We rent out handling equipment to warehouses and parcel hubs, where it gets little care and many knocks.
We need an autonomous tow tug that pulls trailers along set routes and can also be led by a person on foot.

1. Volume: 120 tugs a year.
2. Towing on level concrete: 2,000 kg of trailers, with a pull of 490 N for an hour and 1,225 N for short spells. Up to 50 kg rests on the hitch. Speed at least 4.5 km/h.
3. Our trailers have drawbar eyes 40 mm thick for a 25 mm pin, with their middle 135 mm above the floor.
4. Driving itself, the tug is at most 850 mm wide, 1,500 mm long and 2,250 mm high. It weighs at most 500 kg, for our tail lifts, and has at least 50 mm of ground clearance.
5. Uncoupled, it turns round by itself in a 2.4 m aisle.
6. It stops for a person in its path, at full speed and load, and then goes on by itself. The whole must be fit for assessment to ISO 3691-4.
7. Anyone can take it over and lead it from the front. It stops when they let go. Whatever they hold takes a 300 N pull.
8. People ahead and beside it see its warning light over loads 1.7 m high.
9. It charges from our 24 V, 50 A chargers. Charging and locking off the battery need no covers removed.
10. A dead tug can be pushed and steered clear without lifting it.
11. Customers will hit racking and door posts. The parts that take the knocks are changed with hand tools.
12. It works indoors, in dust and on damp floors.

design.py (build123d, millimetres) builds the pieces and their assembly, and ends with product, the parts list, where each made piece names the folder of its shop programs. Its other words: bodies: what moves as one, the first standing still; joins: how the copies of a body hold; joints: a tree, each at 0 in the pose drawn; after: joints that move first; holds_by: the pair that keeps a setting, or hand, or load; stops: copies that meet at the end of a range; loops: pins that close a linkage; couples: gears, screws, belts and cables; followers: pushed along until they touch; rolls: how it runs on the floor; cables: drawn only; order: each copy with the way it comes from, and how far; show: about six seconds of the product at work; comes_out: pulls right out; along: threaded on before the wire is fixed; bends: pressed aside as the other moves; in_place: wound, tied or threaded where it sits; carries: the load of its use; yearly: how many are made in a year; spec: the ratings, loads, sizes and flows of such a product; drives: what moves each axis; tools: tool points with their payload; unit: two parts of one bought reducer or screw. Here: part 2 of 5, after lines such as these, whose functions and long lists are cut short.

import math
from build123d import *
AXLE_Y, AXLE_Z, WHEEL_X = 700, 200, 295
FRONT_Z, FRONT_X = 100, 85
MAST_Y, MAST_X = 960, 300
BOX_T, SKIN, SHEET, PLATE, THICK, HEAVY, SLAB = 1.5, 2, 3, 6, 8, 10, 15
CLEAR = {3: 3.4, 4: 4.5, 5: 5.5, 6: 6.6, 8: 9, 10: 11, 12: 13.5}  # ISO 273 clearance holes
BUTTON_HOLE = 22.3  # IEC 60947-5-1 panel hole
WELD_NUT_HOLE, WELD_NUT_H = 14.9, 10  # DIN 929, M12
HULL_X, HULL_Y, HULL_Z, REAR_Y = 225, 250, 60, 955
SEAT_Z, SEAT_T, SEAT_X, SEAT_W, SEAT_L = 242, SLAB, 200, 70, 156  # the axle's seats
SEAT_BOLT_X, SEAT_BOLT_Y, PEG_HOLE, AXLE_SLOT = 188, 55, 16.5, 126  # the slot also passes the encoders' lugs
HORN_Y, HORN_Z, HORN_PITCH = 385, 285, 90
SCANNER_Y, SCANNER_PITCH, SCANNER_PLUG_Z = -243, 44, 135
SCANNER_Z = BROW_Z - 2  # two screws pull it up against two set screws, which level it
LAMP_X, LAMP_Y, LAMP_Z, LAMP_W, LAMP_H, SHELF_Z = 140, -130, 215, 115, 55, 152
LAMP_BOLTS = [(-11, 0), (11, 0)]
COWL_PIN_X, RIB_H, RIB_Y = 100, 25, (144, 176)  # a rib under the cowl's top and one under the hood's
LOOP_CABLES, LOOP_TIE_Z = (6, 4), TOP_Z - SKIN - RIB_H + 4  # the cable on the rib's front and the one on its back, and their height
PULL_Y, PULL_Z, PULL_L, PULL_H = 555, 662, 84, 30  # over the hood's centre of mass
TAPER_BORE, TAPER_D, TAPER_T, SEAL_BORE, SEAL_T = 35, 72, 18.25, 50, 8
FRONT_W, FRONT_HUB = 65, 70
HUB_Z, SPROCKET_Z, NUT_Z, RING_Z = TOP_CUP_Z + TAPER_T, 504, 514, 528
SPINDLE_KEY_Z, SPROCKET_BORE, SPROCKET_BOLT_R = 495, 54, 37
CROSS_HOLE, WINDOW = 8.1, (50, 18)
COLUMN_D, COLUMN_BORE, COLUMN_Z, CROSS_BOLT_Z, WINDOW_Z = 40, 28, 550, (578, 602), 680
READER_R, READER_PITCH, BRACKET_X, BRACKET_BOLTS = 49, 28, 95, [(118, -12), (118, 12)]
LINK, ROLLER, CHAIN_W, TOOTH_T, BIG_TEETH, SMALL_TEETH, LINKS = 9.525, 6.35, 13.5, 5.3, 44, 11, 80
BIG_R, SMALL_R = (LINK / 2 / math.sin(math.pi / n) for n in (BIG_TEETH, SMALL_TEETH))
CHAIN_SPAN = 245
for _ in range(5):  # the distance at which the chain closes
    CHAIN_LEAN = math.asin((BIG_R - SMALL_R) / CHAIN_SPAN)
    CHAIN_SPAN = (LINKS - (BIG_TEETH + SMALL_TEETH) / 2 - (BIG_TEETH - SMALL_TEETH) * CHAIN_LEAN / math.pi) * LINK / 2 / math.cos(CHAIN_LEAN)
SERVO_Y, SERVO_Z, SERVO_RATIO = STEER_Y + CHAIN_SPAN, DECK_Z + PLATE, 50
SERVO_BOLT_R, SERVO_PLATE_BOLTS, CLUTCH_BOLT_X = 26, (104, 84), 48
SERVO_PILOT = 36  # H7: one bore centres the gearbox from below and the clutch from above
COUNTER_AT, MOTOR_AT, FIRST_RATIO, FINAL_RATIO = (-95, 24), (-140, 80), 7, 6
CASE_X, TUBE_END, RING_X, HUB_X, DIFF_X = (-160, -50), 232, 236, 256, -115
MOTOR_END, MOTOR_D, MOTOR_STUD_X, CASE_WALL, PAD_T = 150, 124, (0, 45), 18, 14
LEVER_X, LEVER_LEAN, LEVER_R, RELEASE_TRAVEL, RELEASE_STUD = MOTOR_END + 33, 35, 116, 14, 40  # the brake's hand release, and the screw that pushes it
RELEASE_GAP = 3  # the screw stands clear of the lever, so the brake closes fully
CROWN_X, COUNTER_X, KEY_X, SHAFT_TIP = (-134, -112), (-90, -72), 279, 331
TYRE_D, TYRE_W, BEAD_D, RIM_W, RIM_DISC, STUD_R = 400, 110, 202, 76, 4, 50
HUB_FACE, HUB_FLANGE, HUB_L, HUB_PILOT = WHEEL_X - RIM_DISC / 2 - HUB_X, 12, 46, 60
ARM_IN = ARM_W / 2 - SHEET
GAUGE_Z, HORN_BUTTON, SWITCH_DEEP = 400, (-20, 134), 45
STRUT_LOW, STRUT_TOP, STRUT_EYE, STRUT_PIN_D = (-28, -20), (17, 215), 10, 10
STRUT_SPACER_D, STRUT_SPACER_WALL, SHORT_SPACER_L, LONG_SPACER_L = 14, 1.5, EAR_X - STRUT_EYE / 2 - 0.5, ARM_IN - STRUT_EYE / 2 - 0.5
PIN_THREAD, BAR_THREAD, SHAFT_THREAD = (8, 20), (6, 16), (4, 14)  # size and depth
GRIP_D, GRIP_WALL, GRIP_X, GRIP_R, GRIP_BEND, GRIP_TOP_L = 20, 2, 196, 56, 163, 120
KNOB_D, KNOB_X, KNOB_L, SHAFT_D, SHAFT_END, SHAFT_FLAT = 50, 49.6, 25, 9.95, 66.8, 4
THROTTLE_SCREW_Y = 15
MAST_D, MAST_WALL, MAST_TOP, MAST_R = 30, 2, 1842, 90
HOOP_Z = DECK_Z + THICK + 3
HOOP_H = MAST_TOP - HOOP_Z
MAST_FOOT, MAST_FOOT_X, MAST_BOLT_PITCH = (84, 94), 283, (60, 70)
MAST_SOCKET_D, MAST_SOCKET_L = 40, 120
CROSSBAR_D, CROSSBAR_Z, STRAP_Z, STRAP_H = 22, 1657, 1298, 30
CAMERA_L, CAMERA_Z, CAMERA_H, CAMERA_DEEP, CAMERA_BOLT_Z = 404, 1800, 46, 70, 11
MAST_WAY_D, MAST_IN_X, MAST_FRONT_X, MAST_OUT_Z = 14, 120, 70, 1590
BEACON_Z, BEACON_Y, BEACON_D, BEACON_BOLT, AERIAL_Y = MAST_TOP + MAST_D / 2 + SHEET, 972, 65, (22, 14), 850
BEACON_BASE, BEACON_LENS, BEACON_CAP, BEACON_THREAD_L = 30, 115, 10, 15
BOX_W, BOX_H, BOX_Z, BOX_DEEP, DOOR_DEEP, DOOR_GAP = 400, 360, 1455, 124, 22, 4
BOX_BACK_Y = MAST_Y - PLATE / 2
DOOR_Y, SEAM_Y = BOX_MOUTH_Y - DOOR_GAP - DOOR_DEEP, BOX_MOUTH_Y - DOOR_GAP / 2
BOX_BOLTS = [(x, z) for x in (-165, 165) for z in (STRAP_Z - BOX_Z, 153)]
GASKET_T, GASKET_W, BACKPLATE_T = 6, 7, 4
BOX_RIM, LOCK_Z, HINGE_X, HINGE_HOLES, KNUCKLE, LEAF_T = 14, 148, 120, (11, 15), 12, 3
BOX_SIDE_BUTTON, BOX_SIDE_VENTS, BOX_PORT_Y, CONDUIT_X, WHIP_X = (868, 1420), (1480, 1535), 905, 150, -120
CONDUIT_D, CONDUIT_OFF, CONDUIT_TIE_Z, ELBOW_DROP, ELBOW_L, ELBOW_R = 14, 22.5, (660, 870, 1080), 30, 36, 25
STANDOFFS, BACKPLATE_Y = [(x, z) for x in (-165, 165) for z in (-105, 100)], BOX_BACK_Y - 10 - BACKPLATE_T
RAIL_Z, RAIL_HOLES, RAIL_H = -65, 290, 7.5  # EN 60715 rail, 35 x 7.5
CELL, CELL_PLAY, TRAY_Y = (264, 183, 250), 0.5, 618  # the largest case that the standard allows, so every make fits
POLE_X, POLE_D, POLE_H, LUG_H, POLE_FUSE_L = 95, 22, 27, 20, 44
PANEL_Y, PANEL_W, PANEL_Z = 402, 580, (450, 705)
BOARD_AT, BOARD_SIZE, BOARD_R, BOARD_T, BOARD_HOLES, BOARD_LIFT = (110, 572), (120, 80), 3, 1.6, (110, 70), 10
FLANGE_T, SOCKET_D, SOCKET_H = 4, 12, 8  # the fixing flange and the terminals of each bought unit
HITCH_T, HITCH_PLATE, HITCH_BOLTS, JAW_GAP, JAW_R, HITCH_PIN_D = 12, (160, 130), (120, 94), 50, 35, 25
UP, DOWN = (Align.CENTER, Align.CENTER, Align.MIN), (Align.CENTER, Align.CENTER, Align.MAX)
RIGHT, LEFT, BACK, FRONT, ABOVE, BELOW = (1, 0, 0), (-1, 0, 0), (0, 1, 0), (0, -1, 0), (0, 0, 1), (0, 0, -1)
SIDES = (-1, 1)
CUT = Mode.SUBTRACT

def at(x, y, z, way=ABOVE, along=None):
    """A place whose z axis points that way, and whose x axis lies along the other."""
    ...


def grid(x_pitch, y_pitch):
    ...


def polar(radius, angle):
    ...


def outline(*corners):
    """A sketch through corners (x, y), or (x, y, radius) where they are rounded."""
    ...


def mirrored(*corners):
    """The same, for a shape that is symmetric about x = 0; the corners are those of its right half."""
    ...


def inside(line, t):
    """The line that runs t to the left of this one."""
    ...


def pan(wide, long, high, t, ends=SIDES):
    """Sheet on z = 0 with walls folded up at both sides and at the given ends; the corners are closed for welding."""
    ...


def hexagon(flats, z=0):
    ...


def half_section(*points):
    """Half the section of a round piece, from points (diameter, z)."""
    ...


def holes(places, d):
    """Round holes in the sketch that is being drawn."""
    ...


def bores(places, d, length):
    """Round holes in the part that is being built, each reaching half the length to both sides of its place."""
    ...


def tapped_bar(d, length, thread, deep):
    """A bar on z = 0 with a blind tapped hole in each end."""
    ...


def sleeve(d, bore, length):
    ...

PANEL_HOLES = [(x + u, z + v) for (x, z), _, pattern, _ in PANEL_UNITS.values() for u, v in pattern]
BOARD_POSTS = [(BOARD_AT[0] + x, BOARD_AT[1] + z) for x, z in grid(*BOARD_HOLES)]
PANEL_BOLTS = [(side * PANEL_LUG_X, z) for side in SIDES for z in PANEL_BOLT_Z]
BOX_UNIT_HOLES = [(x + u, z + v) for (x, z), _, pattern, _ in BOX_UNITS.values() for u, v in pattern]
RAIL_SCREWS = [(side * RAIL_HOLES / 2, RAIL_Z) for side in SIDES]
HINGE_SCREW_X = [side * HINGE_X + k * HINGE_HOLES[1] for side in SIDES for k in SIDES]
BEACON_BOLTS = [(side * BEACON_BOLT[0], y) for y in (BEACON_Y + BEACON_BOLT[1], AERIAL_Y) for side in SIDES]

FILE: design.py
def make_strut_top_pin():
    return tapped_bar(STRUT_PIN_D, 2 * ARM_IN, *BAR_THREAD)


def make_short_strut_spacer():
    return sleeve(STRUT_SPACER_D, STRUT_SPACER_D - 2 * STRUT_SPACER_WALL, SHORT_SPACER_L)


def make_long_strut_spacer():
    return sleeve(STRUT_SPACER_D, STRUT_SPACER_D - 2 * STRUT_SPACER_WALL, LONG_SPACER_L)


SHAFT_FLATS = [(0, 18), (SHAFT_END + 18, 2 * SHAFT_END)]


def make_throttle_shaft():
    with BuildPart() as shaft:
        add(tapped_bar(SHAFT_D, 2 * SHAFT_END, *SHAFT_THREAD))
        for start, end in SHAFT_FLATS:  # drive the knobs and the sensor
            with Locations((SHAFT_FLAT, 0, start)):
                Box(2, SHAFT_D, end - start, align=(Align.MIN, Align.CENTER, Align.MIN), mode=CUT)
    return shaft.part


def make_throttle_knob():
    with BuildPart() as knob:
        with BuildSketch(Plane.XY.offset(2)):
            Circle(KNOB_D / 2 - 2)
            SlotOverall(KNOB_D + 6, 9, rotation=90)  # thumb paddles
        extrude(amount=KNOB_L - 2)
        fillet(knob.edges().filter_by(Axis.Z).filter_by(lambda e: e.center().Y ** 2 < (KNOB_D / 2 - 2) ** 2 and abs(e.center().Y) > 1), 0.8)
        Cylinder(9, 2, align=UP)  # runs against the bush
        with BuildSketch():
            Circle(5.1)
            with Locations((SHAFT_FLAT + 0.1, 0)):
                Rectangle(4, 12, align=(Align.MIN, Align.CENTER), mode=CUT)
        extrude(amount=SHAFT_END - KNOB_X, mode=CUT)
        with Locations((0, 0, KNOB_L)):
            CounterBoreHole(CLEAR[4] / 2, 8, 3)
    return knob.part


# ======== Mast
def make_hoop():
    with BuildPart() as hoop:
        with BuildLine(Plane.XZ) as path:
            FilletPolyline((-MAST_X, 0), (-MAST_X, HOOP_H), (MAST_X, HOOP_H), (MAST_X, 0), radius=MAST_R)
        with BuildSketch():
            with Locations((-MAST_X, 0)):
                Circle(MAST_D / 2)
                Circle(MAST_D / 2 - MAST_WALL, mode=CUT)
        sweep(path=path.wire())
        with Locations(at(MAST_IN_X, 0, HOOP_H, BELOW), at(MAST_X, 0, MAST_OUT_Z - HOOP_Z, LEFT), at(MAST_FRONT_X, 0, HOOP_H, FRONT)):
            Cylinder(MAST_WAY_D / 2, MAST_D, align=UP, mode=CUT)  # the cables of camera, beacon and aerial run inside
    return hoop.part


CROSSBAR_END = MAST_X - 11.5


def make_crossbar():
    with BuildPart() as bar:
        with BuildSketch(Plane.YZ):
            Circle(CROSSBAR_D / 2)
            Circle(CROSSBAR_D / 2 - MAST_WALL, mode=CUT)
        extrude(amount=CROSSBAR_END, both=True)
        bores([(side * MAST_X, 0) for side in SIDES], MAST_D + 0.2, 2 * CROSSBAR_D)  # coped to the legs
        with Locations(at(0, 0, 0, BELOW)):
            Cylinder(2, CROSSBAR_D, align=UP, mode=CUT)  # vent
    return bar.part


def make_mast_strap():
    with BuildPart() as strap:
        with BuildSketch():
            Rectangle(2 * MAST_X - MAST_D, STRAP_H)
            holes([(x, 0) for x, z in BOX_BOLTS if z < 0], 6)  # M6
        extrude(amount=PLATE)
    return strap.part


def make_box_tab():
    with BuildPart() as tab:
        with BuildSketch():
            add(mirrored((15, -15, 6), (15, CROSSBAR_Z - CROSSBAR_D / 2 - BOX_Z - BOX_BOLTS[1][1])))
            holes([(0, 0)], 6)  # M6
        extrude(amount=PLATE)
    return tab.part


def make_mast_foot():
    with BuildPart() as foot:
        with BuildSketch():
            RectangleRounded(*MAST_FOOT, 8)
            holes([(MAST_X - MAST_FOOT_X, 0)], 10)  # vents the leg
            holes(grid(*MAST_BOLT_PITCH), CLEAR[8])
        extrude(amount=THICK)
    return foot.part


def make_mast_socket():
    bore = MAST_D + 0.1
    with BuildPart() as socket:
        revolve(half_section((bore, 0), (MAST_SOCKET_D, 0), (MAST_SOCKET_D, MAST_SOCKET_L - 2), (MAST_SOCKET_D - 4, MAST_SOCKET_L), (bore + 2, MAST_SOCKET_L), (bore, MAST_SOCKET_L - 2)))
    return socket.part


def make_camera_tab():
    with BuildPart() as tab:
        with BuildSketch():
            add(mirrored((22, -CAMERA_H / 2, 6), (22, MAST_TOP - CAMERA_Z - 8, 2)))
            holes([(0, MAST_TOP - CAMERA_Z)], MAST_D + 0.2)
            holes([(0, k * CAMERA_BOLT_Z) for k in SIDES], CLEAR[6])
        extrude(amount=SHEET)
    return tab.part


def make_beacon_plate():
    aerial = AERIAL_Y - MAST_Y
    with BuildPart() as plate:
        with BuildSketch():
            add(mirrored((44, aerial - 44, 20), (44, 50, 20)))
            holes([(x, y - MAST_Y) for x, y in BEACON_BOLTS], CLEAR[5])
            holes([(0, aerial)], 14)  # the aerial's cable
        extrude(amount=SHEET)
    return plate.part


# ======== Control box; x and y of its pieces are x and z about the box's middle
def make_box():
    with BuildPart() as box:
        add(pan(BOX_W, BOX_H, BOX_DEEP, BOX_T))
        bores(BOX_BOLTS, CLEAR[6], 3 * BOX_T)
        bores(STANDOFFS, 7.1, 3 * BOX_T)
        port = BOX_BACK_Y - BOX_PORT_Y
        bores([at(x, -BOX_H / 2, BOX_BACK_Y - SEAM_Y - HINGE_HOLES[0], BACK) for x in HINGE_SCREW_X], 5.4, 3 * BOX_T)
        bores([at(CONDUIT_X, -BOX_H / 2, port, BACK)], 20.3, 3 * BOX_T)
        bores([at(WHIP_X, BOX_H / 2, port, BACK)], 12.3, 3 * BOX_T)
        bores([at(BOX_W / 2, z - BOX_Z, port, RIGHT) for z in BOX_SIDE_VENTS], 12.3, 3 * BOX_T)
        bores([at(BOX_W / 2, MAST_OUT_Z - BOX_Z, port, RIGHT)], 16.3, 3 * BOX_T)
        bores([at(BOX_W / 2, BOX_SIDE_BUTTON[1] - BOX_Z, BOX_BACK_Y - BOX_SIDE_BUTTON[0], RIGHT)], BUTTON_HOLE, 3 * BOX_T)
    return box.part


def make_box_frame():  # one in the box, for the gasket and the lock's cam, and one in the door
    wide, high = BOX_W - 2 * BOX_T, BOX_H - 2 * BOX_T
    with BuildPart() as frame:
        with BuildSketch():
            RectangleRounded(wide - 0.2, high - 0.2, 1)
            RectangleRounded(wide - 2 * BOX_RIM, high - 2 * BOX_RIM, 5, mode=CUT)
        extrude(amount=SHEET)
    return frame.part


def make_door_gasket():  # soft PU foam of 10 kPa: the two frames squeeze it by a third with 100 N
    wide, high = BOX_W - BOX_RIM + GASKET_W, BOX_H - BOX_RIM + GASKET_W
    with BuildPart() as gasket:
        with BuildSketch():
            RectangleRounded(wide, high, GASKET_W + 3)
            RectangleRounded(wide - 2 * GASKET_W, high - 2 * GASKET_W, 3, mode=CUT)
        extrude(amount=GASKET_T)
    return gasket.part


def make_door():
    """Its face lies on z = 0, its hinged edge at +y."""
    with BuildPart() as door:
        add(pan(BOX_W, BOX_H, DOOR_DEEP, BOX_T))
        with BuildSketch():
            with Locations((0, -LOCK_Z)):
                Circle(9.6)
                Rectangle(16.2, 20, mode=Mode.INTERSECT)  # 19 mm cam lock, with two flats
        extrude(amount=BOX_T, mode=CUT)
        bores([at(x, BOX_H / 2, SEAM_Y - HINGE_HOLES[0] - DOOR_Y, BACK) for x in HINGE_SCREW_X], 5.4, 3 * BOX_T)
    return door.part


def make_backplate():
    with BuildPart() as plate:
        with BuildSketch():
            add(mirrored((178, -138, 5), (178, 138, 5)))
            holes(STANDOFFS, CLEAR[5])
            holes([*BOX_UNIT_HOLES, *RAIL_SCREWS], 4)  # M4
        extrude(amount=BACKPLATE_T)
    return plate.part


# ======== Power panel
def make_heat_plate():
    with BuildPart() as plate:
        with BuildSketch(Plane.XZ):
            add(mirrored((PANEL_W / 2, PANEL_Z[0], 8), (PANEL_W / 2, PANEL_Z[1], 8)))
            holes(PANEL_BOLTS, 8)  # M8
            holes(PANEL_HOLES, 5)  # M5
            holes(BOARD_POSTS, 3)  # M3
        extrude(amount=HEAVY)
    return plate.part


def make_output_board():
    with BuildPart() as board:
        with BuildSketch():
            RectangleRounded(*BOARD_SIZE, BOARD_R)
            holes(grid(*BOARD_HOLES), 3.2)
        extrude(amount=BOARD_T)
    return board.part


# ======== Standard parts
HEX = {8: (13, 5.3)}  # ISO 4017: across flats, height
CAP = {3: (5.5, 2.5), 4: (7, 3), 5: (8.5, 4), 6: (10, 5)}  # ISO 4762: head, key
BUTTON = {4: (7.6, 2.2, 2.5), 5: (9.5, 2.75, 3), 6: (10.5, 3.3, 4), 8: (14, 4.4, 5)}  # ISO 7380: head, height, key
FLANGED = {6: (10, 6.6, 14.2, 1.1), 8: (13, 8.1, 18, 1.2), 10: (15, 9.2, 22.3, 1.5), 12: (16, 11.5, 26.6, 1.8)}  # DIN 6921: flats, height, flange, edge
FLANGE_NUT = {8: (13, 8, 17.9, 1.2), 12: (18, 12, 26, 1.8)}  # DIN 6923
LOCK_NUT = {16: (24, 14.8, 19.6), 20: (30, 18, 24)}  # ISO 7040: flats, hexagon, height
WASHER = {8: (8.4, 16, 1.6), 16: (17, 30, 3), 20: (21, 37, 3)}  # ISO 7089
PANEL_NUT = {12: (15, 2.8), 16: (19, 2.8), 19: (22, 3), 20: (24, 3), 22: (26, 3)}


def shank(d, length):
    return half_section((0, -length), (d - 1.2, -length), (d, 0.6 - length), (d, 0), (0, 0))


def make_cap_screw(d, length):
    head, key = CAP[d]
    with BuildPart() as screw:
        revolve(shank(d, length))
        revolve(half_section((0, 0), (head, 0), (head, 0.9 * d), (0.9 * head, d), (0, d)))
        extrude(hexagon(key, d), -0.55 * d, mode=CUT)
    return screw.part


def make_button_screw(d, length):
    head, high, key = BUTTON[d]
    with BuildPart() as screw:
        revolve(shank(d, length))
        revolve(half_section((0, 0), (head, 0), (head, 0.15 * high), (0.85 * head, 0.7 * high, 0.5 * high), (1.3 * key, high), (0, high)))
        extrude(hexagon(key, high), -0.65 * high, mode=CUT)
    return screw.part


def make_hex_bolt(d, length):
    with BuildPart() as bolt:
        revolve(shank(d, length))
        extrude(hexagon(HEX[d][0]), HEX[d][1])
    return bolt.part


def flanged_hexagon(flats, high, flange, edge):
    with BuildPart() as head:
        revolve(half_section((0, 0), (flange, 0), (flange, edge), (1.16 * flats, 2 * edge), (0, 2 * edge)))
        extrude(hexagon(flats), high)
    return head.part


def make_flange_bolt(d, length):
    with BuildPart() as bolt:
        add(flanged_hexagon(*FLANGED[d]))
        revolve(shank(d, length))
    return bolt.part


def make_flange_nut(d):
    with BuildPart() as nut:
        add(flanged_hexagon(*FLANGE_NUT[d]))
        Hole(d / 2)
    return nut.part


def make_lock_nut(d):
    flats, hexagon_h, high = LOCK_NUT[d]
    with BuildPart() as nut:
        extrude(hexagon(flats), hexagon_h)
        revolve(half_section((0, hexagon_h), (0.94 * flats, hexagon_h), (0.8 * flats, high), (0, high)))
        Hole(d / 2)
    return nut.part


def make_weld_nut():  # DIN 929
    with BuildPart() as nut:
        extrude(hexagon(19), WELD_NUT_H)
        Cylinder(WELD_NUT_HOLE / 2 - 0.05, 1.25, align=DOWN)
        bores([(0, 0)], 12, 3 * WELD_NUT_H)
    return nut.part


def make_thin_nut():  # ISO 4035, M12
    with BuildPart() as nut:
        extrude(hexagon(18), 6)
        Hole(6)
    return nut.part


def make_panel_nut(d):
    with BuildPart() as nut:
        extrude(hexagon(PANEL_NUT[d][0]), PANEL_NUT[d][1])
        Hole(d / 2)
    return nut.part


def make_washer(bore, d, thick):
    return sleeve(d, bore, thick)


def make_rod(d, length):
    with BuildPart() as rod:
        revolve(shank(d, length))
    return rod.part


def make_dowel(d, length):
    with BuildPart() as pin:
        Cylinder(d / 2, length, align=UP)
        chamfer(pin.edges().filter_by(GeomType.CIRCLE), 0.1 * d)
    return pin.part


def make_spring_pin(d, length):  # ISO 8752, as it sits
    with BuildPart() as pin:
        revolve(half_section((d - 3, 0), (d - 1.5, 0), (d, 1.8), (d, length - 1.8), (d - 1.5, length), (d - 3, length)))
        Box(1, d, length, align=(Align.CENTER, Align.MAX, Align.MIN), mode=CUT)
    return pin.part


def make_star_knob():  # DIN 6336, size 63
    with BuildPart() as knob:
        with BuildSketch(Plane.XY.offset(21)) as star:
            Circle(31.5)
            with PolarLocations(35, 7):
                Circle(9.5, mode=CUT)
            fillet(star.vertices(), 4)
        extrude(amount=21)
        fillet(knob.faces().sort_by(Axis.Z)[-1].edges(), 3)
        Cylinder(10, 21, align=UP)
        Cylinder(6.5, 23, align=UP, mode=CUT)
    return knob.part


def make_star_knob_stud():
    with BuildPart() as stud:
        revolve(shank(12, RELEASE_STUD))
        Cylinder(6.5, 23, align=UP)
    return stud.part


def make_key(wide, high, length):  # DIN 6885 A; it lies along z with its underside on x = 0
    with BuildPart() as key:
        with BuildSketch(Plane.YZ):
            SlotOverall(length, wide, rotation=90)
        extrude(amount=high)
    return key.part


def make_clinch_nut():
    with BuildPart() as nut:
        revolve(half_section((4, -0.9), (5.4, -0.9), (5.4, 0), (7.9, 0), (7.9, 2), (4, 2)))
    return nut.part


def make_clinch_standoff():
    return sleeve(7.1, 5, 10)


def make_board_standoff():
    with BuildPart() as standoff:
        extrude(hexagon(5.5), BOARD_LIFT)
        revolve(shank(3, 6))
        bores([(0, 0, BOARD_LIFT)], 3, 12)
    return standoff.part


def make_flanged_bush(bore, length, flange):
    with BuildPart() as bush:
        revolve(half_section((bore + 0.04, 1 - length), (bore + 1.4, 1 - length), (bore + 2.08, 1.8 - length), (bore + 2.08, 0), (flange, 0), (flange, 1), (bore + 0.04, 1)))
    return bush.part


def make_grommet(hole, bore, panel):
    lip = 1.2 * hole
    with BuildPart() as grommet:
        revolve(half_section((bore, 2.2, 1), (lip, 2.2, 1), (lip, 0), (hole, 0), (hole, -panel), (lip, -panel), (lip, -2.2 - panel, 1), (bore, -2.2 - panel, 1)))
    return grommet.part


def make_inner_ring(bore, d, wide):
    with BuildPart() as ring:
        revolve(half_section((bore, 0, 1), (0.68 * bore + 0.32 * d, 0), (0.68 * bore + 0.32 * d, wide), (bore, wide, 1)))
    return ring.part


def make_outer_ring(bore, d, wide):  # with its balls and seals
    inner, lip = 0.68 * bore + 0.32 * d + 0.1, 0.26 * bore + 0.74 * d
    with BuildPart() as ring:
        revolve(half_section((inner, 0.5), (lip, 0.5), (lip, 0), (d, 0), (d, wide), (lip, wide), (lip, wide - 0.5), (inner, wide - 0.5)))
    return ring.part


def make_taper_cup():
    with BuildPart() as cup:
        revolve(half_section((58, 0), (TAPER_D, 0, 1.5), (TAPER_D, 15), (65.4, 15)))
    return cup.part


def make_taper_cone():  # with its rollers and cage
    with BuildPart() as cone:
        revolve(half_section((TAPER_BORE, 1.25), (44, 1.25), (44, 3.5), (59.65, 3.5), (65.05, 14.5), (51, 15.5), (51, TAPER_T), (TAPER_BORE, TAPER_T, 1.5)))
    return cone.part


def make_shaft_seal(bore, d, wide):  # the air side lies on z = 0; the lip is drawn as moulded, under the shaft's size
    with BuildPart() as seal:
        revolve(half_section((bore + 3.5, 0), (d - 1.5, 0), (d, 0.8), (d, wide), (d - 5, wide), (d - 5, 2.2), (bore + 5, 2.2), (bore + 5, wide - 0.4), (bore + 3, wide - 0.4), (bore - 0.8, 0.72 * wide)))
    return seal.part


def make_bearing_nut():  # DIN 981 KM 7 outline, with a locking insert
    with BuildPart() as nut:
        revolve(half_section((TAPER_BORE, 0), (44, 0), (52, 2), (52, 11), (TAPER_BORE, 11)))
        with PolarLocations(26, 4):
            Box(4, 5, 11, align=UP, mode=CUT)
    return nut.part


def make_r_clip():  # DIN 11024
    wire, grip, loop, bend, y = 4, (HITCH_PIN_D + 4) / 2 + 0.05, 10, 8, 14
    x = math.sqrt((grip + bend) ** 2 - y ** 2)
    back = -x - math.sqrt((bend + loop) ** 2 - (y - loop) ** 2)
    f, g = loop / (loop + bend), grip / (grip + bend)
    with BuildPart() as clip:
        with BuildLine() as path:
            Line((32, 0), (back, 0))
            arc = TangentArc((back, 0), (back + f * (-x - back), loop + f * (y - loop)), tangent=(-1, 0))
            for end in ((-g * x, g * y), (g * x, g * y), (x + 0.77 * bend, y - 0.64 * bend)):
                arc = TangentArc(arc @ 1, end, tangent=arc % 1)
        with BuildSketch(Plane.YZ.offset(32)):
            Circle(wire / 2)
        sweep(path=path.line)
    return clip.part


# ======== Transaxle, bought as one unit; its z is the axle and its x points back
PAD_Z, BRAKE_PLUG_X = SEAT_Z - AXLE_Z, MOTOR_END + 12
GEAR_ROOMS = [((0, 0), 86), (COUNTER_AT, 65), (MOTOR_AT, MOTOR_D / 2 - 5)]
AXLE_BEARING, COUNTER_BEARING, MOTOR_BEARING, WHEEL_BEARING = (30, 62, 16), (20, 47, 14), (17, 40, 12), (20, 47, 14)  # 6206, 6204, 6203, 6204
ROOM_X = (CASE_X[0] + CASE_WALL, CASE_X[1] - CASE_WALL)
READER_SCREWS = [(READER_R, k * READER_PITCH / 2) for k in SIDES]


def make_transaxle_case():
    with BuildPart() as case:
        with BuildSketch(Plane.XY.offset(CASE_X[0])):
            for centre, radius in GEAR_ROOMS:
                with Locations(centre):
                    Circle(radius + 7)
        extrude(amount=CASE_X[1] - CASE_X[0])
        chamfer(case.faces().sort_by(Axis.Z)[0].edges(), 4)
        Cylinder(36, 2 * TUBE_END)
        for side in SIDES:
            with Locations(at(0, PAD_Z, side * SEAT_BOLT_X, BACK)):
                Box(2 * SEAT_BOLT_Y + 34, 40, PAD_T, align=DOWN)
                Cylinder(8, 10, align=UP)
            bores([at(k * SEAT_BOLT_Y, PAD_Z, side * SEAT_BOLT_X, BACK) for k in SIDES], CLEAR[12], 2 * PAD_T)
            with Locations((READER_R - 4, 0, side * (RING_X - 5))):
                Box(25, 36, 10)
            bores([(x, y, side * RING_X) for x, y in READER_SCREWS], 3, 20)
        with BuildSketch(Plane.XY.offset(ROOM_X[0])):
            for centre, radius in GEAR_ROOMS:
                with Locations(centre):
                    Circle(radius)
        extrude(amount=ROOM_X[1] - ROOM_X[0], mode=CUT)
        bores([(0, 0)], AXLE_BEARING[1], 2 * TUBE_END)
        bores([(*COUNTER_AT, sum(ROOM_X) / 2)], COUNTER_BEARING[1], ROOM_X[1] - ROOM_X[0] + 2 * COUNTER_BEARING[2] + 2)
        bores([(*MOTOR_AT, CASE_X[1])], 24, 3 * CASE_WALL)
    return case.part


def make_differential():  # the crown wheel on the cage; its teeth and planets are left undrawn
    with BuildPart() as cage:
        revolve(half_section((30.1, ROOM_X[0] + 0.3), (42, ROOM_X[0] + 0.3), (42, ROOM_X[0] + 4), (90, ROOM_X[0] + 4), (90, CROWN_X[0]), (167, CROWN_X[0]), (167, CROWN_X[1]), (90, CROWN_X[1]),
                             (90, COUNTER_X[0] - 10), (70, COUNTER_X[0] - 3), (42, COUNTER_X[0] - 3), (42, ROOM_X[1] - 0.3), (30.1, ROOM_X[1] - 0.3)))
    return cage.part


def make_countershaft():
    start, end = ROOM_X[0] - COUNTER_BEARING[2], ROOM_X[1] + COUNTER_BEARING[2]
    with BuildPart() as shaft:
        revolve(half_section((0, start), (20, start), (20, ROOM_X[0]), (28, ROOM_X[0]), (28, COUNTER_X[0]), (125, COUNTER_X[0]), (125, COUNTER_X[1]), (28, COUNTER_X[1]),
                             (28, ROOM_X[1]), (20, ROOM_X[1]), (20, end), (0, end)))
    return shaft.part


def make_half_shaft(side):
    start, end = side * DIFF_X + 1, HUB_X + HUB_L - 2
    with BuildPart() as shaft:
        revolve(half_section((0, start), (30, start), (30, HUB_X), (24.98, HUB_X), (24.98, end - 1), (23, end), (20, end), (20, SHAFT_TIP - 2), (16, SHAFT_TIP), (0, SHAFT_TIP)))
        with Locations((8.5, 0, KEY_X)):
            add(make_key(8, 7, 40), mode=CUT)
    return shaft.part


def make_traction_stator():
    start, wide = CASE_X[1], MOTOR_BEARING[2]
    with BuildPart() as stator:
        revolve(half_section((24, start), (MOTOR_D, start), (MOTOR_D, start + 16), (MOTOR_D - 4, start + 16), (MOTOR_D - 4, MOTOR_END - 34), (MOTOR_D, MOTOR_END - 34), (MOTOR_D, MOTOR_END, 4), (24, MOTOR_END),
                             (24, MOTOR_END - 4), (40, MOTOR_END - 4), (40, MOTOR_END - 4 - wide), (90, MOTOR_END - 4 - wide), (90, start + 4 + wide), (40, start + 4 + wide), (40, start + 4), (24, start + 4)))
        with Locations(*[at(4 - MOTOR_D / 2, 0, x, LEFT) for x in MOTOR_STUD_X]):
            Cylinder(8, 18, align=UP)
    return stator.part


def make_traction_rotor():  # pinion, armature, commutator and the brake's disc
    start, end = CASE_X[1] + 4 + MOTOR_BEARING[2], MOTOR_END - 4 - MOTOR_BEARING[2]
    with BuildPart() as rotor:
        revolve(half_section((0, COUNTER_X[0]), (18, COUNTER_X[0]), (18, COUNTER_X[1]), (17, COUNTER_X[1]), (17, start), (22, start), (22, start + 12), (88, start + 12, 6), (88, end - 45, 6), (50, end - 45),
                             (50, end - 10), (22, end - 10), (22, end), (17, end), (17, MOTOR_END + 6), (80, MOTOR_END + 6), (80, MOTOR_END + 14), (0, MOTOR_END + 14)))
    return rotor.part


def make_brake():
    with BuildPart() as brake:
        revolve(half_section((24, 0), (103, 0), (103, 43, 3), (0, 43), (0, 14.3), (84, 14.3), (84, 5.7), (24, 5.7)))
        bores([Rot(0, 0, LEVER_LEAN) * at(side * 52, 0, LEVER_X - MOTOR_END, RIGHT) for side in SIDES], 6.1, 16)
        with Locations(at(-48, 0, BRAKE_PLUG_X - MOTOR_END, LEFT)):
            Cylinder(SOCKET_D / 2, 14, align=UP)
    return brake.part


def make_brake_lever():  # a yoke that pivots about x; pushed toward the motor, it draws the armature off the disc
    with BuildPart() as lever:
        with BuildSketch():
            Circle(57)
            Circle(53, mode=CUT)
            with Locations((0, -6)):
                Rectangle(120, 60, align=(Align.CENTER, Align.MAX), mode=CUT)
            with Locations((0, 55)):
                Rectangle(10, LEVER_R - 55, align=(Align.CENTER, Align.MIN))
        extrude(amount=5, both=True)
        with Locations(*[at(side * 49.5, 0, 0, RIGHT) for side in SIDES]):
            Cylinder(3, 9)
        with Locations((0, LEVER_R, -5)):
            Cylinder(10, HULL_X + RELEASE_TRAVEL - RELEASE_STUD - RELEASE_GAP - LEVER_X + 5, align=UP)
    return lever.part


def make_encoder_ring():
    with BuildPart() as ring:
        revolve(half_section((30, 0), (63, 0), (63, 10), (44, 10), (44, 18), (30, 18)))
        with Locations(at(0, 0, 14, LEFT)):
            Cylinder(2, 22, align=UP, mode=CUT)
    return ring.part


def make_encoder_reader():
    with BuildPart() as reader:
        with BuildSketch():
            with Locations((READER_R - 4.5, 0)):
                RectangleRounded(25, 35, 1.5)
            holes(READER_SCREWS, CLEAR[3])
        extrude(amount=10)
        with Locations(at(READER_R + 8, 0, 5, RIGHT)):
            Cylinder(3.5, 4, align=UP)
    return reader.part


def make_rim():  # 4.00-8, split
    half = [(HUB_PILOT + 0.3, RIM_DISC / 2), (160, RIM_DISC / 2, 8), (BEAD_D - 6, 16, 8), (BEAD_D - 6, RIM_W / 2 + 3, 4), (BEAD_D + 24, RIM_W / 2 + 3), (BEAD_D + 24, RIM_W / 2), (BEAD_D, RIM_W / 2)]
    with BuildPart() as rim:
        revolve(half_section(*half, *[(d, -z, *r) for d, z, *r in reversed(half)]))
        bores([polar(STUD_R, 45 + 90 * k) for k in range(4)], CLEAR[12], RIM_W)
    return rim.part


def make_tyre():
    half, blocks, root = [(BEAD_D, RIM_W / 2), (BEAD_D + 26, RIM_W / 2), (280, TYRE_W / 2, 45), (TYRE_D, TYRE_W / 2, 30)], 36, TYRE_D - 12
    with BuildPart() as tyre:
        revolve(half_section(*half, *[(d, -z, *r) for d, z, *r in reversed(half)]))
        for z in (-20, 0, 20):
            revolve(half_section((root, z - 2.5), (TYRE_D, z - 2.5), (TYRE_D, z + 2.5), (root, z + 2.5)), mode=CUT)
        for side in SIDES:
            notch = extrude(half_section((root, side * 20), (root, side * 34), (350, side * TYRE_W / 2), (TYRE_D + 2, side * TYRE_W / 2), (TYRE_D + 2, side * 20)), 3.5, both=True, mode=Mode.PRIVATE)
            with PolarLocations(0, blocks, side * 90 / blocks):
                add(notch, mode=CUT)
    return tyre.part


def make_front_wheel_centre():
    wide, rim = WHEEL_BEARING[2], 2 * FRONT_Z - 44
    half = [(40, FRONT_HUB / 2 - wide), (47, FRONT_HUB / 2 - wide), (47, FRONT_HUB / 2), (60, FRONT_HUB / 2, 2), (62, 5, 6), (rim - 14, 5, 6), (rim - 12, FRONT_W / 2), (rim, FRONT_W / 2)]
    with BuildPart() as centre:
        revolve(half_section(*half, *[(d, -z, *r) for d, z, *r in reversed(half)]))
    return centre.part


def make_front_tread():
    d, z = 2 * FRONT_Z, FRONT_W / 2
    with BuildPart() as tread:
        revolve(half_section((d - 44, -z), (d, -z, 16), (d, z, 16), (d - 44, z)))
    return tread.part


def make_bearing_spacer():
    return sleeve(26, 20.4, FRONT_HUB - 2 * WHEEL_BEARING[2])


# ======== Steering drive, bought
GEARBOX_L, SERVO_L, PINION_Z, CLUTCH_FOOT = 80, 130, SPROCKET_Z - SERVO_Z, 11
CLUTCH_D, CLUTCH_BEARING, CLUTCH_BEARING_Z, CLUTCH_KEY_Z = 80, (15, 35, 15.9), 35.5, 14.5  # 3202
SERVO_SCREWS = [polar(SERVO_BOLT_R, 45 + 90 * k) for k in range(4)]


def sprocket(teeth):
    """The outline of a sprocket, with a gap on +x."""
    pitch_r, seat = LINK / 2 / math.sin(math.pi / teeth), 0.505 * ROLLER
    with BuildSketch() as sketch:
        Circle(pitch_r + 2)
        with PolarLocations(pitch_r, teeth):
            Circle(seat, mode=CUT)
            Polygon((-0.45 * seat, 0.89 * seat), (-0.45 * seat, -0.89 * seat), (2.5, -1.4 * seat), (2.5, 1.4 * seat), align=None, mode=CUT)
    return sketch.sketch


def make_big_sprocket():
    with BuildPart() as wheel:
        extrude(sprocket(BIG_TEETH), TOOTH_T)
        Hole(SPROCKET_BORE / 2)
        with PolarLocations(SPROCKET_BOLT_R, 4, 45):
            Hole(CLEAR[6] / 2)
    return wheel.part


def make_chain():
    """Round a sprocket at the origin and one on +x; its middle plane is z = 0."""
    lean = math.degrees(CHAIN_LEAN)
    wrap, run = BIG_TEETH * (90 + lean) / 360, CHAIN_SPAN * math.cos(CHAIN_LEAN) / LINK
    half = [Vector(polar(BIG_R, 180 - k * 360 / BIG_TEETH)) if k < wrap else
            Vector(polar(BIG_R, 90 - lean)) + Vector(polar((k - wrap) * LINK, -lean)) if k < wrap + run else
            Vector(CHAIN_SPAN, 0) + Vector(polar(SMALL_R, (LINKS / 2 - k) * 360 / SMALL_TEETH)) for k in range(LINKS // 2 + 1)]
    pins = [(p.X, p.Y) for p in half] + [(p.X, -p.Y) for p in half[-2:0:-1]]
    with BuildPart() as chain:
        with BuildSketch(Plane.XY.offset(2.86), Plane.XY.offset(-5.36)):
            for t, mode in ((3.2, Mode.ADD), (-3.2, CUT)):
                Polygon(*inside([pins[-1], *pins, pins[0]], t)[-2:0:-1], align=None, mode=mode)
            with Locations(*pins):
                Circle(4.13)
        extrude(amount=2.5)
        with Locations(*pins):
            Cylinder(ROLLER / 2, 5.72)
            Cylinder(1.64, CHAIN_W)
    return chain.part


def make_gearbox_housing():
    with BuildPart() as housing:
        revolve(half_section((17.1, 3), (SERVO_PILOT - 1, 3), (SERVO_PILOT - 0.02, 2.5), (SERVO_PILOT - 0.02, 0), (62, 0), (62, -GEARBOX_L), (12, -GEARBOX_L), (12, 6 - GEARBOX_L), (50, 6 - GEARBOX_L), (50, -16), (17.1, -16)))
        bores(SERVO_SCREWS, 5, 24)
    return housing.part


def make_gearbox_output():  # with the planet carriers; its shaft is 14 x 30
    with BuildPart() as output:
        revolve(half_section((0, -50), (10.5, -50), (10.5, 6.2 - GEARBOX_L), (49, 6.2 - GEARBOX_L), (49, -16.2), (17, -16.2), (17, 5), (13.98, 5), (13.98, 34), (12, 35), (0, 35)))
        with Locations((4, 0, PLATE + CLUTCH_KEY_Z)):
            add(make_key(5, 5, 25), mode=CUT)
    return output.part


def make_servo_stator():
    top, end = -GEARBOX_L, -GEARBOX_L - SERVO_L
    with BuildPart() as stator:
        revolve(half_section((8.1, top), (63, top), (63, end, 4), (0, end), (0, end + 4), (8.1, end + 4), (8.1, end + 14), (43, end + 14), (43, top - 14), (8.1, top - 14)))
        with Locations((18, 0, end)):
            Cylinder(SOCKET_D / 2, SOCKET_H, align=DOWN)
    return stator.part


def make_servo_rotor():  # with the sun pinion
    top, end = -GEARBOX_L, -GEARBOX_L - SERVO_L
    with BuildPart() as rotor:
        revolve(half_section((0, -52), (10, -52), (10, top + 2), (8, top + 2), (8, top - 14.2), (42, top - 14.2), (42, end + 14.2), (8, end + 14.2), (8, end + 5), (0, end + 5)))
    return rotor.part

def make_clutch_housing():  # with its coil; its bearing and spigot take the chain's pull off the gearbox's shaft
    seat, top, spigot = CLUTCH_BEARING[1], CLUTCH_BEARING_Z + CLUTCH_BEARING[2], SERVO_PILOT - 0.02
    with BuildPart() as housing:
        revolve(half_section((72, 0), (CLUTCH_D, 0), (CLUTCH_D, 41, 2), (46, 41), (46, top), (seat, top), (seat, CLUTCH_BEARING_Z), (72, CLUTCH_BEARING_Z), (72, 25), (22.6, 25),
                             (22.6, -2.8), (SERVO_PILOT - 0.6, -2.8), (spigot, -2.5), (spigot, 7), (72, 7)))
        with GridLocations(2 * CLUTCH_BOLT_X - 2, 0, 2, 1):
            Box(20, 16, CLUTCH_FOOT, align=UP)
        bores([(side * CLUTCH_BOLT_X, 0) for side in SIDES], CLEAR[5], 3 * CLUTCH_FOOT)
        with Locations(at(*polar(CLUTCH_D / 2 - 2, -45), 25, (*polar(1, -45), 0), ABOVE)):
            Cylinder(4, 8, align=UP)
        with Locations(at(*polar(CLUTCH_D / 2 - 2, -120), 25, (*polar(1, -120), 0), ABOVE)):
            Cylinder(4, 60, align=UP)  # the lever of its hand release, which ends beside the chain
    return housing.part


def make_clutch_rotor():
    with BuildPart() as rotor:
        revolve(half_section((14, 3), (22, 3), (22, 25.3), (66, 25.3), (66, 30), (14, 30)))
        Box(9.3, 5, 30, align=(Align.MIN, Align.CENTER, Align.MIN), mode=CUT)
    return rotor.part


def make_clutch_sprocket():  # on the shaft of the clutch's armature, which springs hold in mesh
    shaft, top = CLUTCH_BEARING[0], CLUTCH_BEARING_Z + CLUTCH_BEARING[2]
    with BuildPart() as wheel:
        extrude(Plane.XY.offset(PINION_Z) * Rot(0, 0, 90) * sprocket(SMALL_TEETH), TOOTH_T)
        revolve(half_section((0, 30), (66, 30), (66, 35), (20, 35), (20, CLUTCH_BEARING_Z), (shaft, CLUTCH_BEARING_Z), (shaft, top), (20, top), (20, PINION_Z), (0, PINION_Z)))
    return wheel.part


# ======== Bought for the tiller
STRUT_BODY, STRUT_NECK, SLEEVE_L = 122, 20, 105


def strut_eye():
    with BuildSketch() as eye:
        Circle(9)
        Rectangle(STRUT_NECK, 12, align=(Align.MIN, Align.CENTER))
        holes([(0, 0)], STRUT_PIN_D + 0.1)
    return eye.sketch


def make_strut_tube():  # along x from its eye
    with BuildPart() as tube:
        extrude(strut_eye(), STRUT_EYE / 2, both=True)
        end = STRUT_NECK + STRUT_BODY
        revolve(outline((STRUT_NECK, 0), (STRUT_NECK, 11, 3), (end, 11, 2), (end, 5.05), (STRUT_NECK + 6, 5.05), (STRUT_NECK + 6, 0)), Axis.X)
    return tube.part


def make_strut_rod():
    with BuildPart() as rod:
        extrude(strut_eye(), STRUT_EYE / 2, both=True)
        with Locations(at(STRUT_NECK, 0, 0, RIGHT)):
            Cylinder(5, 117, align=UP)
    return rod.part


def make_buffer_plate():
    with BuildPart() as plate:
        revolve(shank(6, 10))
        Cylinder(10, 2, align=UP)
    return plate.part


def make_buffer():  # the stop bar squeezes it by 2 before it lands on the ears
    with BuildPart() as buffer:
        revolve(half_section((0, 2), (20, 2), (20, 20, 1), (0, 20)))
    return buffer.part


def make_block_sensor(size, pitch, under_head):  # for two M3 screws
    with BuildPart() as sensor:
        Box(*size, align=UP)
        with Locations(*[(side * pitch / 2, 0, size[2]) for side in SIDES]):
            CounterBoreHole(CLEAR[3] / 2, 3.2, size[2] - under_head)
    return sensor.part


def make_column_bush():  # lines the column's mouth
    with BuildPart() as bush:
        revolve(half_section((22, -10), (COLUMN_BORE - 1, -10), (COLUMN_BORE + 0.8, -8), (COLUMN_BORE + 0.8, 0), (34, 0), (34, 2, 1), (22, 2, 1.5)))
    return bush.part


def make_window_liner():  # in the wall of the column, whose axis is x
    length, wide = WINDOW
    with BuildPart() as wall:
        add(at(-length, 0, 0, RIGHT) * sleeve(COLUMN_D, COLUMN_BORE, 2 * length))
        with BuildSketch():
            SlotOverall(length, wide)
        extrude(amount=COLUMN_D, mode=CUT)
    with BuildPart() as liner:
        for start, end, lip in ((9, 17, 1.2), (17, COLUMN_D / 2 + 1.5, 3)):
            with BuildSketch(Plane.XY.offset(start)):
                SlotOverall(length + lip, wide + lip)
                SlotOverall(length - 3, wide - 3, mode=CUT)
            extrude(amount=end - start)
        add(wall.part, mode=CUT)
    return liner.part


def make_throttle_sensor():  # z = 0 lies on the tiller's side
    with BuildPart() as sensor:
        with BuildSketch():
            RectangleRounded(2 * THROTTLE_SCREW_Y + 8, 30, 4)
            holes([(0, 0)], 13)
        extrude(amount=26)
        bores([(0, 0, 15)], 20.2, 16.2)
        extrude(Plane.XY.offset(6.9) * mirrored((0, 0), polar(13.5, 45), (0, 14)), 16.2, mode=CUT)  # ends the rotor's turn
        bores([(side * THROTTLE_SCREW_Y, 0) for side in SIDES], 4, 20)
    return sensor.part


def make_throttle_rotor():
    with BuildPart() as rotor:
        with BuildSketch(Plane.XY.offset(7)):
            Circle(5.02)
            with Locations((SHAFT_FLAT + 0.02, 0)):
                Rectangle(4, 12, align=(Align.MIN, Align.CENTER), mode=CUT)
        seat = extrude(amount=16, mode=Mode.PRIVATE)
        with BuildSketch(Plane.XY.offset(7)):
            Circle(10)
            add(mirrored((0, 0), polar(12, 75)))
        extrude(amount=16)
        add(seat, mode=CUT)
    return rotor.part


def make_grip_sleeve():
    bore = 0.97 * GRIP_D  # it is stretched onto the tube
    with BuildPart() as grip:
        revolve(half_section((bore, 0), (25, 0), (26, 20), (26, SLEEVE_L - 6), (33, SLEEVE_L - 4), (33, SLEEVE_L), (bore, SLEEVE_L)))
    return grip.part


def make_tube_plug(tube, wall, head, high):  # its ribs are squeezed by the bore
    bore = tube - 2 * wall
    ribs = [corner for z in (1, 5, 9) for corner in ((bore - 1, z), (bore + 0.09, z), (bore + 0.09, z + 2.5), (bore - 1, z + 3.4))]
    with BuildPart() as plug:
        revolve(half_section((0, -high), (head, -high, high / 2), (head, 0), (bore - 1, 0), *ribs, (bore - 7, 12.4), (bore - 7, 0), (0, 0)))
    return plug.part


# ======== Switches, lamps and sensors, bought; a panel's face is z = 0
def panel_fitting(collar, high, thread, deep, bore=0):
    with BuildPart() as fitting:
        revolve(half_section((bore, -deep), (thread - 2, -deep), (thread, 1 - deep), (thread, 0), (collar, 0), (collar, high, 1), (bore, high)))
    return fitting.part


def make_stop_body():
    return panel_fitting(29.5, 8, 22, 13)


def make_stop_head():
    with BuildPart() as head:
        revolve(half_section((0, 8), (18, 8), (18, 14), (40, 14, 1.5), (40, 28, 9), (0, 28)))
    return head.part


def make_stop_contacts():
    with BuildPart() as contacts:
        with Locations((0, 0, -13)):
            Box(29.5, 29.5, 6, align=DOWN)
        with Locations((-5.1, 0, -19), (5.1, 0, -19)):
            Box(10, 38, 28, align=DOWN)
    return contacts.part


def make_belly_switch():
    return panel_fitting(32, 4, 22, SWITCH_DEEP)


def make_belly_cap():
    with BuildPart() as cap:
        revolve(half_section((0, 4), (18, 4), (18, 6), (48, 6, 1), (48, 20, 11), (0, 20)))
    return cap.part


def make_key_switch():
    with BuildPart() as switch:
        add(panel_fitting(28, 6, 22, SWITCH_DEEP))
        Cylinder(8, 7, align=UP)
        with Locations((0, 0, 7)):
            Box(2.3, 8, 10, align=DOWN, mode=CUT)
    return switch.part


def make_charge_gauge():
    with BuildPart() as gauge:
        add(panel_fitting(28, 3, 22, 30))
        with Locations((0, 0, 3)):
            Box(18, 7, 0.5, align=DOWN, mode=CUT)
    return gauge.part


def make_push_button():
    with BuildPart() as button:
        add(panel_fitting(29.5, 9, 22, 32))
        Cylinder(10.5, 11, align=UP)
    return button.part


def make_vent():
    with BuildPart() as vent:
        add(panel_fitting(17, 7, 12, 8))
        bores([(0, 0, -8)], 6, 24)
        bores([at(0, 0, 3, RIGHT)], 2, 17)
    return vent.part


def make_gland():
    with BuildPart() as gland:
        add(panel_fitting(18.5, 21, 16, 8))
        extrude(hexagon(19), 5)
        extrude(hexagon(19, 8), 8)
        Hole(4.5)
    return gland.part


def make_conduit_elbow():
    with BuildPart() as elbow:
        with BuildLine() as path:
            FilletPolyline((0, 0, -10), (0, 0, ELBOW_DROP), (ELBOW_L, 0, ELBOW_DROP), radius=ELBOW_R)
        with BuildSketch(Plane.XY.offset(-10)):
            Circle(10)
            Circle(5.5, mode=CUT)
        sweep(path=path.wire())
        with BuildSketch():
            add(hexagon(25))
            holes([(0, 0)], 11)
        extrude(amount=5)
    return elbow.part


def make_mast_grommet():  # in the wall of a tube whose axis is x
    with BuildPart() as wall:
        add(Rot(0, 90, 0) * Pos(0, 0, -MAST_D / 2) * sleeve(MAST_D, MAST_D - 2 * MAST_WALL, MAST_D))
        bores([(0, 0)], MAST_WAY_D, 2 * MAST_D)
    with BuildPart() as grommet:
        revolve(half_section((9, 7), (MAST_WAY_D - 1, 7), (MAST_WAY_D + 1.2, 9.5), (MAST_WAY_D + 1.2, 13), (MAST_WAY_D + 3, 13), (MAST_WAY_D + 3, MAST_D / 2 + 1.5, 1), (9, MAST_D / 2 + 1.5)))
        add(wall.part, mode=CUT)
    return grommet.part


def make_whip():
    with BuildPart() as whip:
        add(panel_fitting(18, 8, 12, 10))
        revolve(half_section((0, 8), (12, 8), (12, 35), (8, 105, 3), (0, 105)))
    return whip.part


def make_scanner():  # hangs from z = 0
    with BuildPart() as scanner:
        with BuildSketch():
            RectangleRounded(62, 62, 10)
        extrude(amount=-36)
        with Locations(at(0, 31, SCANNER_PLUG_Z - SCANNER_Z, BACK)):
            Cylinder(8, 22, align=UP)
        bores([(side * SCANNER_PITCH / 2, 0) for side in SIDES], 5, 24)
    return scanner.part


def make_scanner_hood():
    with BuildPart() as hood:
        revolve(half_section((0, -36), (58, -36), (48, -70, 4), (0, -70)))
    return hood.part


def make_lamp():  # stands on z = 0 and shines to -y
    middle = LAMP_Z - SHELF_Z - PLATE
    with BuildPart() as lamp:
        with BuildSketch(Plane.XZ):
            with Locations((0, middle)):
                RectangleRounded(LAMP_W, LAMP_H, 6)
        extrude(amount=LAMP_H / 2, both=True)
        with Locations(at(0, -LAMP_H / 2, middle, BACK)):
            Box(LAMP_W - 12, LAMP_H - 12, 3, align=UP, mode=CUT)
        with Locations(*[at(x, LAMP_H / 2, middle, FRONT) for x in range(-30, 31, 10)]):
            Box(5, LAMP_H, 12, align=UP, mode=CUT)  # cooling fins
        with BuildSketch():
            SlotCenterPoint((0, 0), LAMP_BOLTS[1], 16)
        extrude(amount=middle - LAMP_H / 2)
        bores(LAMP_BOLTS, 6, 28)
    return lamp.part


def make_lamp_lens():
    with BuildPart() as lens:
        with Locations(at(0, -LAMP_H / 2, LAMP_Z - SHELF_Z - PLATE, BACK)):
            Box(LAMP_W - 12, LAMP_H - 12, 3, align=UP)
    return lens.part


def make_horn():
    with BuildPart() as horn:
        with BuildSketch():
            SlotCenterToCenter(HORN_PITCH, 24, rotation=90)
            holes([(0, k * HORN_PITCH / 2) for k in SIDES], 8)
        extrude(amount=10)
        revolve(half_section((0, 0), (70, 0), (70, 30, 4), (44, 34), (44, 42, 2), (0, 42)))
    return horn.part


def make_camera():  # looks to -y
    with BuildPart() as camera:
        with BuildSketch(Plane.YZ):
            RectangleRounded(CAMERA_DEEP, CAMERA_H, 8)
        extrude(amount=CAMERA_L / 2, both=True)
        with Locations(*[at(x, -CAMERA_DEEP / 2, 0, BACK) for x in (-150, 150)]):
            Cylinder(13, 4, align=UP, mode=CUT)
        bores([at(side * CAMERA_L / 2, 0, k * CAMERA_BOLT_Z, RIGHT) for side in SIDES for k in SIDES], 6, 24)
    return camera.part


def make_camera_lens():
    with BuildPart() as lens:
        revolve(half_section((0, 1), (26, 2), (26, 4), (0, 4)))
    return lens.part


def make_beacon_base():
    with BuildPart() as base:
        revolve(half_section((0, 0), (BEACON_D + 6, 0), (BEACON_D + 6, BEACON_BASE, 2), (0, BEACON_BASE)))
        bores([(side * BEACON_BOLT[0], BEACON_BOLT[1]) for side in SIDES], 5, 2 * BEACON_THREAD_L)
    return base.part


def make_beacon_lens():
    return sleeve(BEACON_D - 4, BEACON_D - 10, BEACON_LENS)


def make_beacon_leds():
    with BuildPart() as leds:
        extrude(hexagon(24), BEACON_LENS - 20)
    return leds.part


def make_beacon_hood():  # a cap, and a shield behind the lens
    with BuildPart() as hood:
        revolve(half_section((0, BEACON_LENS), (BEACON_D - 4, BEACON_LENS), (BEACON_D - 4, 0), (BEACON_D + 2, 0), (BEACON_D + 2, BEACON_LENS + BEACON_CAP, 6), (0, BEACON_LENS + BEACON_CAP)))
        Box(2 * BEACON_D, BEACON_D, BEACON_LENS, align=(Align.CENTER, Align.MAX, Align.MIN), mode=CUT)
    return hood.part


def make_aerial():
    with BuildPart() as aerial:
        revolve(half_section((0, 0), (80, 0), (76, 24, 10), (20, 28), (16, 56, 5), (0, 56)))
        bores([(side * BEACON_BOLT[0], 0) for side in SIDES], 5, 2 * BEACON_THREAD_L)
    return aerial.part


def make_conduit_tie():  # round the mast's leg at the origin and the conduit at -x
    with BuildPart() as tie:
        with BuildSketch():
            for grow, mode in ((1.2, Mode.ADD), (0, CUT)):
                Circle(MAST_D / 2 + grow, mode=mode)
                with Locations((-CONDUIT_OFF, 0)):
                    Circle(CONDUIT_D / 2 + 0.3 + grow, mode=mode)
        extrude(amount=5)
    return tie.part


def make_loop_tie():  # through the rib's hole at the origin, and round its lower edge and a cable on each face
    (front, back), top = LOOP_CABLES, 1.5
    with BuildPart() as tie:
        with BuildSketch(Plane.YZ):
            with Locations(((back - front) / 2, -(RIB_H / 2 + top) / 2)):
                for grow, mode in ((1.2, Mode.ADD), (0, CUT)):
                    RectangleRounded(front + SHEET + back + 2 * grow, RIB_H / 2 - top + 2 * grow, 3 + grow, mode=mode)
        extrude(amount=2.4, both=True)
    return tie.part


# ======== Fittings of the hood and the box, bought
def make_hand_pull():  # snaps into 2 mm sheet
    with BuildPart() as pull:
        with BuildSketch():
            RectangleRounded(PULL_L + 12, PULL_H + 12, 6)
        extrude(amount=2)
        with BuildSketch():
            RectangleRounded(PULL_L, PULL_H, 4)
        extrude(amount=-20)
        extrude(Plane.YZ * mirrored((PULL_H / 2, -SKIN - 4), (PULL_H / 2 + 0.7, -SKIN)), 25, both=True)  # barbs
        with BuildSketch(Plane.XY.offset(2)):
            RectangleRounded(PULL_L - 3, PULL_H - 3, 3)
        extrude(amount=-20.5, mode=CUT)
    return pull.part


def hinge_leaf(side, knuckles):
    """The pin runs along x; the leaf lies on z = 0 at that side of y."""
    with BuildPart() as leaf:
        extrude(Plane.YZ * outline(*[(side * y, z) for y, z in ((6.2, 0), (19, 0), (19, KNUCKLE / 2), (16, KNUCKLE / 2), (16, LEAF_T), (6.2, LEAF_T))]), 25, both=True)  # the two rims meet at 180 degrees
        for x in knuckles:
            with Locations((x, side * 3.1, 0)):
                Box(9.8, 6.2, LEAF_T, align=UP)
            with Locations(at(x, 0, KNUCKLE / 2, RIGHT)):
                Cylinder(KNUCKLE / 2, 9.8)
        bores([(k * HINGE_HOLES[1], side * HINGE_HOLES[0]) for k in SIDES], CLEAR[4], 2 * LEAF_T)
    return leaf.part


def make_fixed_leaf():
    with BuildPart() as leaf:
        add(hinge_leaf(-1, (-20, 0, 20)))
        with Locations(at(0, 0, KNUCKLE / 2, RIGHT)):
            Cylinder(3.5, 49)
    return leaf.part


def make_moving_leaf():
    with BuildPart() as leaf:
        add(hinge_leaf(1, (-10, 10)))
        bores([at(0, 0, KNUCKLE / 2, RIGHT)], 7, 50)  # its friction clips grip the pin
    return leaf.part


LOCK_GRIP = DOOR_DEEP + DOOR_GAP + SHEET


def make_lock_barrel():
    with BuildPart() as barrel:
        add(panel_fitting(23, 2.5, 19, LOCK_GRIP - 0.2, 13.1))
        with GridLocations(19, 0, 2, 1):
            Box(3, 19, LOCK_GRIP, align=DOWN, mode=CUT)
    return barrel.part


def make_lock_cam():  # locked, it points to +y
    with BuildPart() as cam:
        extrude(Plane.XY.offset(-LOCK_GRIP) * mirrored((8, -8, 7.5), (8, 10), (11, 14), (11, 28, 3)), 3, dir=BELOW)
        for side in SIDES:  # the ramps draw the door onto its gasket
            extrude(Plane.XZ.offset(-10) * outline((side * 4, -LOCK_GRIP), (side * 11, -LOCK_GRIP), (side * 11, -LOCK_GRIP - 2)), 18, dir=BACK, mode=CUT)
        extrude(hexagon(8, -LOCK_GRIP - 3), -3.5)
    return cam.part


def make_lock_plug():
    with BuildPart() as plug:
        revolve(half_section((0, -LOCK_GRIP), (13, -LOCK_GRIP), (13, 2.6), (16, 2.6), (16, 3.6), (0, 3.6)))
        with Locations((0, 0, 3.6)):
            Box(2.3, 7.8, 16, align=DOWN, mode=CUT)
    return plug.part


def make_din_rail():
    with BuildPart() as rail:
        extrude(Plane.YZ * mirrored((0, 0), (13.5, 0), (13.5, RAIL_H - 1), (17.5, RAIL_H - 1), (17.5, RAIL_H), (12.5, RAIL_H), (12.5, 1), (0, 1)), RAIL_HOLES / 2 + 10, both=True)
        bores([(x, 0) for x, _ in RAIL_SCREWS], CLEAR[4], 3)
    return rail.part


def make_unit(_, size, fixings, terminals, screw=5):
    """A bought electrical unit with its terminals in front."""
    with BuildPart() as unit:
        Box(*size, align=UP)
        fillet(unit.edges().filter_by(Axis.Z), 3)
        chamfer(unit.faces().sort_by(Axis.Z)[-1].edges(), 1.5)
        with Locations(*[(x, y, size[2]) for x, y in terminals]):
            Cylinder(SOCKET_D / 2, SOCKET_H, align=UP)
        if fixings:
            with BuildSketch():
                RectangleRounded(*[max(size[k], 2 * fixings[-1][k] + 12) for k in (0, 1)], 3)
                holes(fixings, CLEAR[screw])
            extrude(amount=FLANGE_T)
        else:
            extrude(Plane.YZ * mirrored((14, 0), (14, RAIL_H - 1), (17.5, RAIL_H - 1), (17.5, RAIL_H)), size[0], both=True, mode=CUT)
    return unit.part


def make_battery():
    with BuildPart() as battery:
        Box(*CELL, align=UP)
        fillet(battery.edges().filter_by(Axis.Z), 8)
        chamfer(battery.faces().sort_by(Axis.Z)[0].edges(), 3)
        with Locations((0, 0, CELL[2] - 30)):
            Box(CELL[0], CELL[1], 1.5, mode=CUT)  # the lid's seam
            Box(CELL[0] - 6, CELL[1] - 6, 1.5)
        with Locations(*[(side * POLE_X, 0, CELL[2]) for side in SIDES]):
            Cylinder(POLE_D / 2, POLE_H, align=UP)
        with Locations(*[(x, 0, CELL[2]) for x in (-45, 0, 45)]):
            Cylinder(14, 5, align=UP)  # valves
    return battery.part
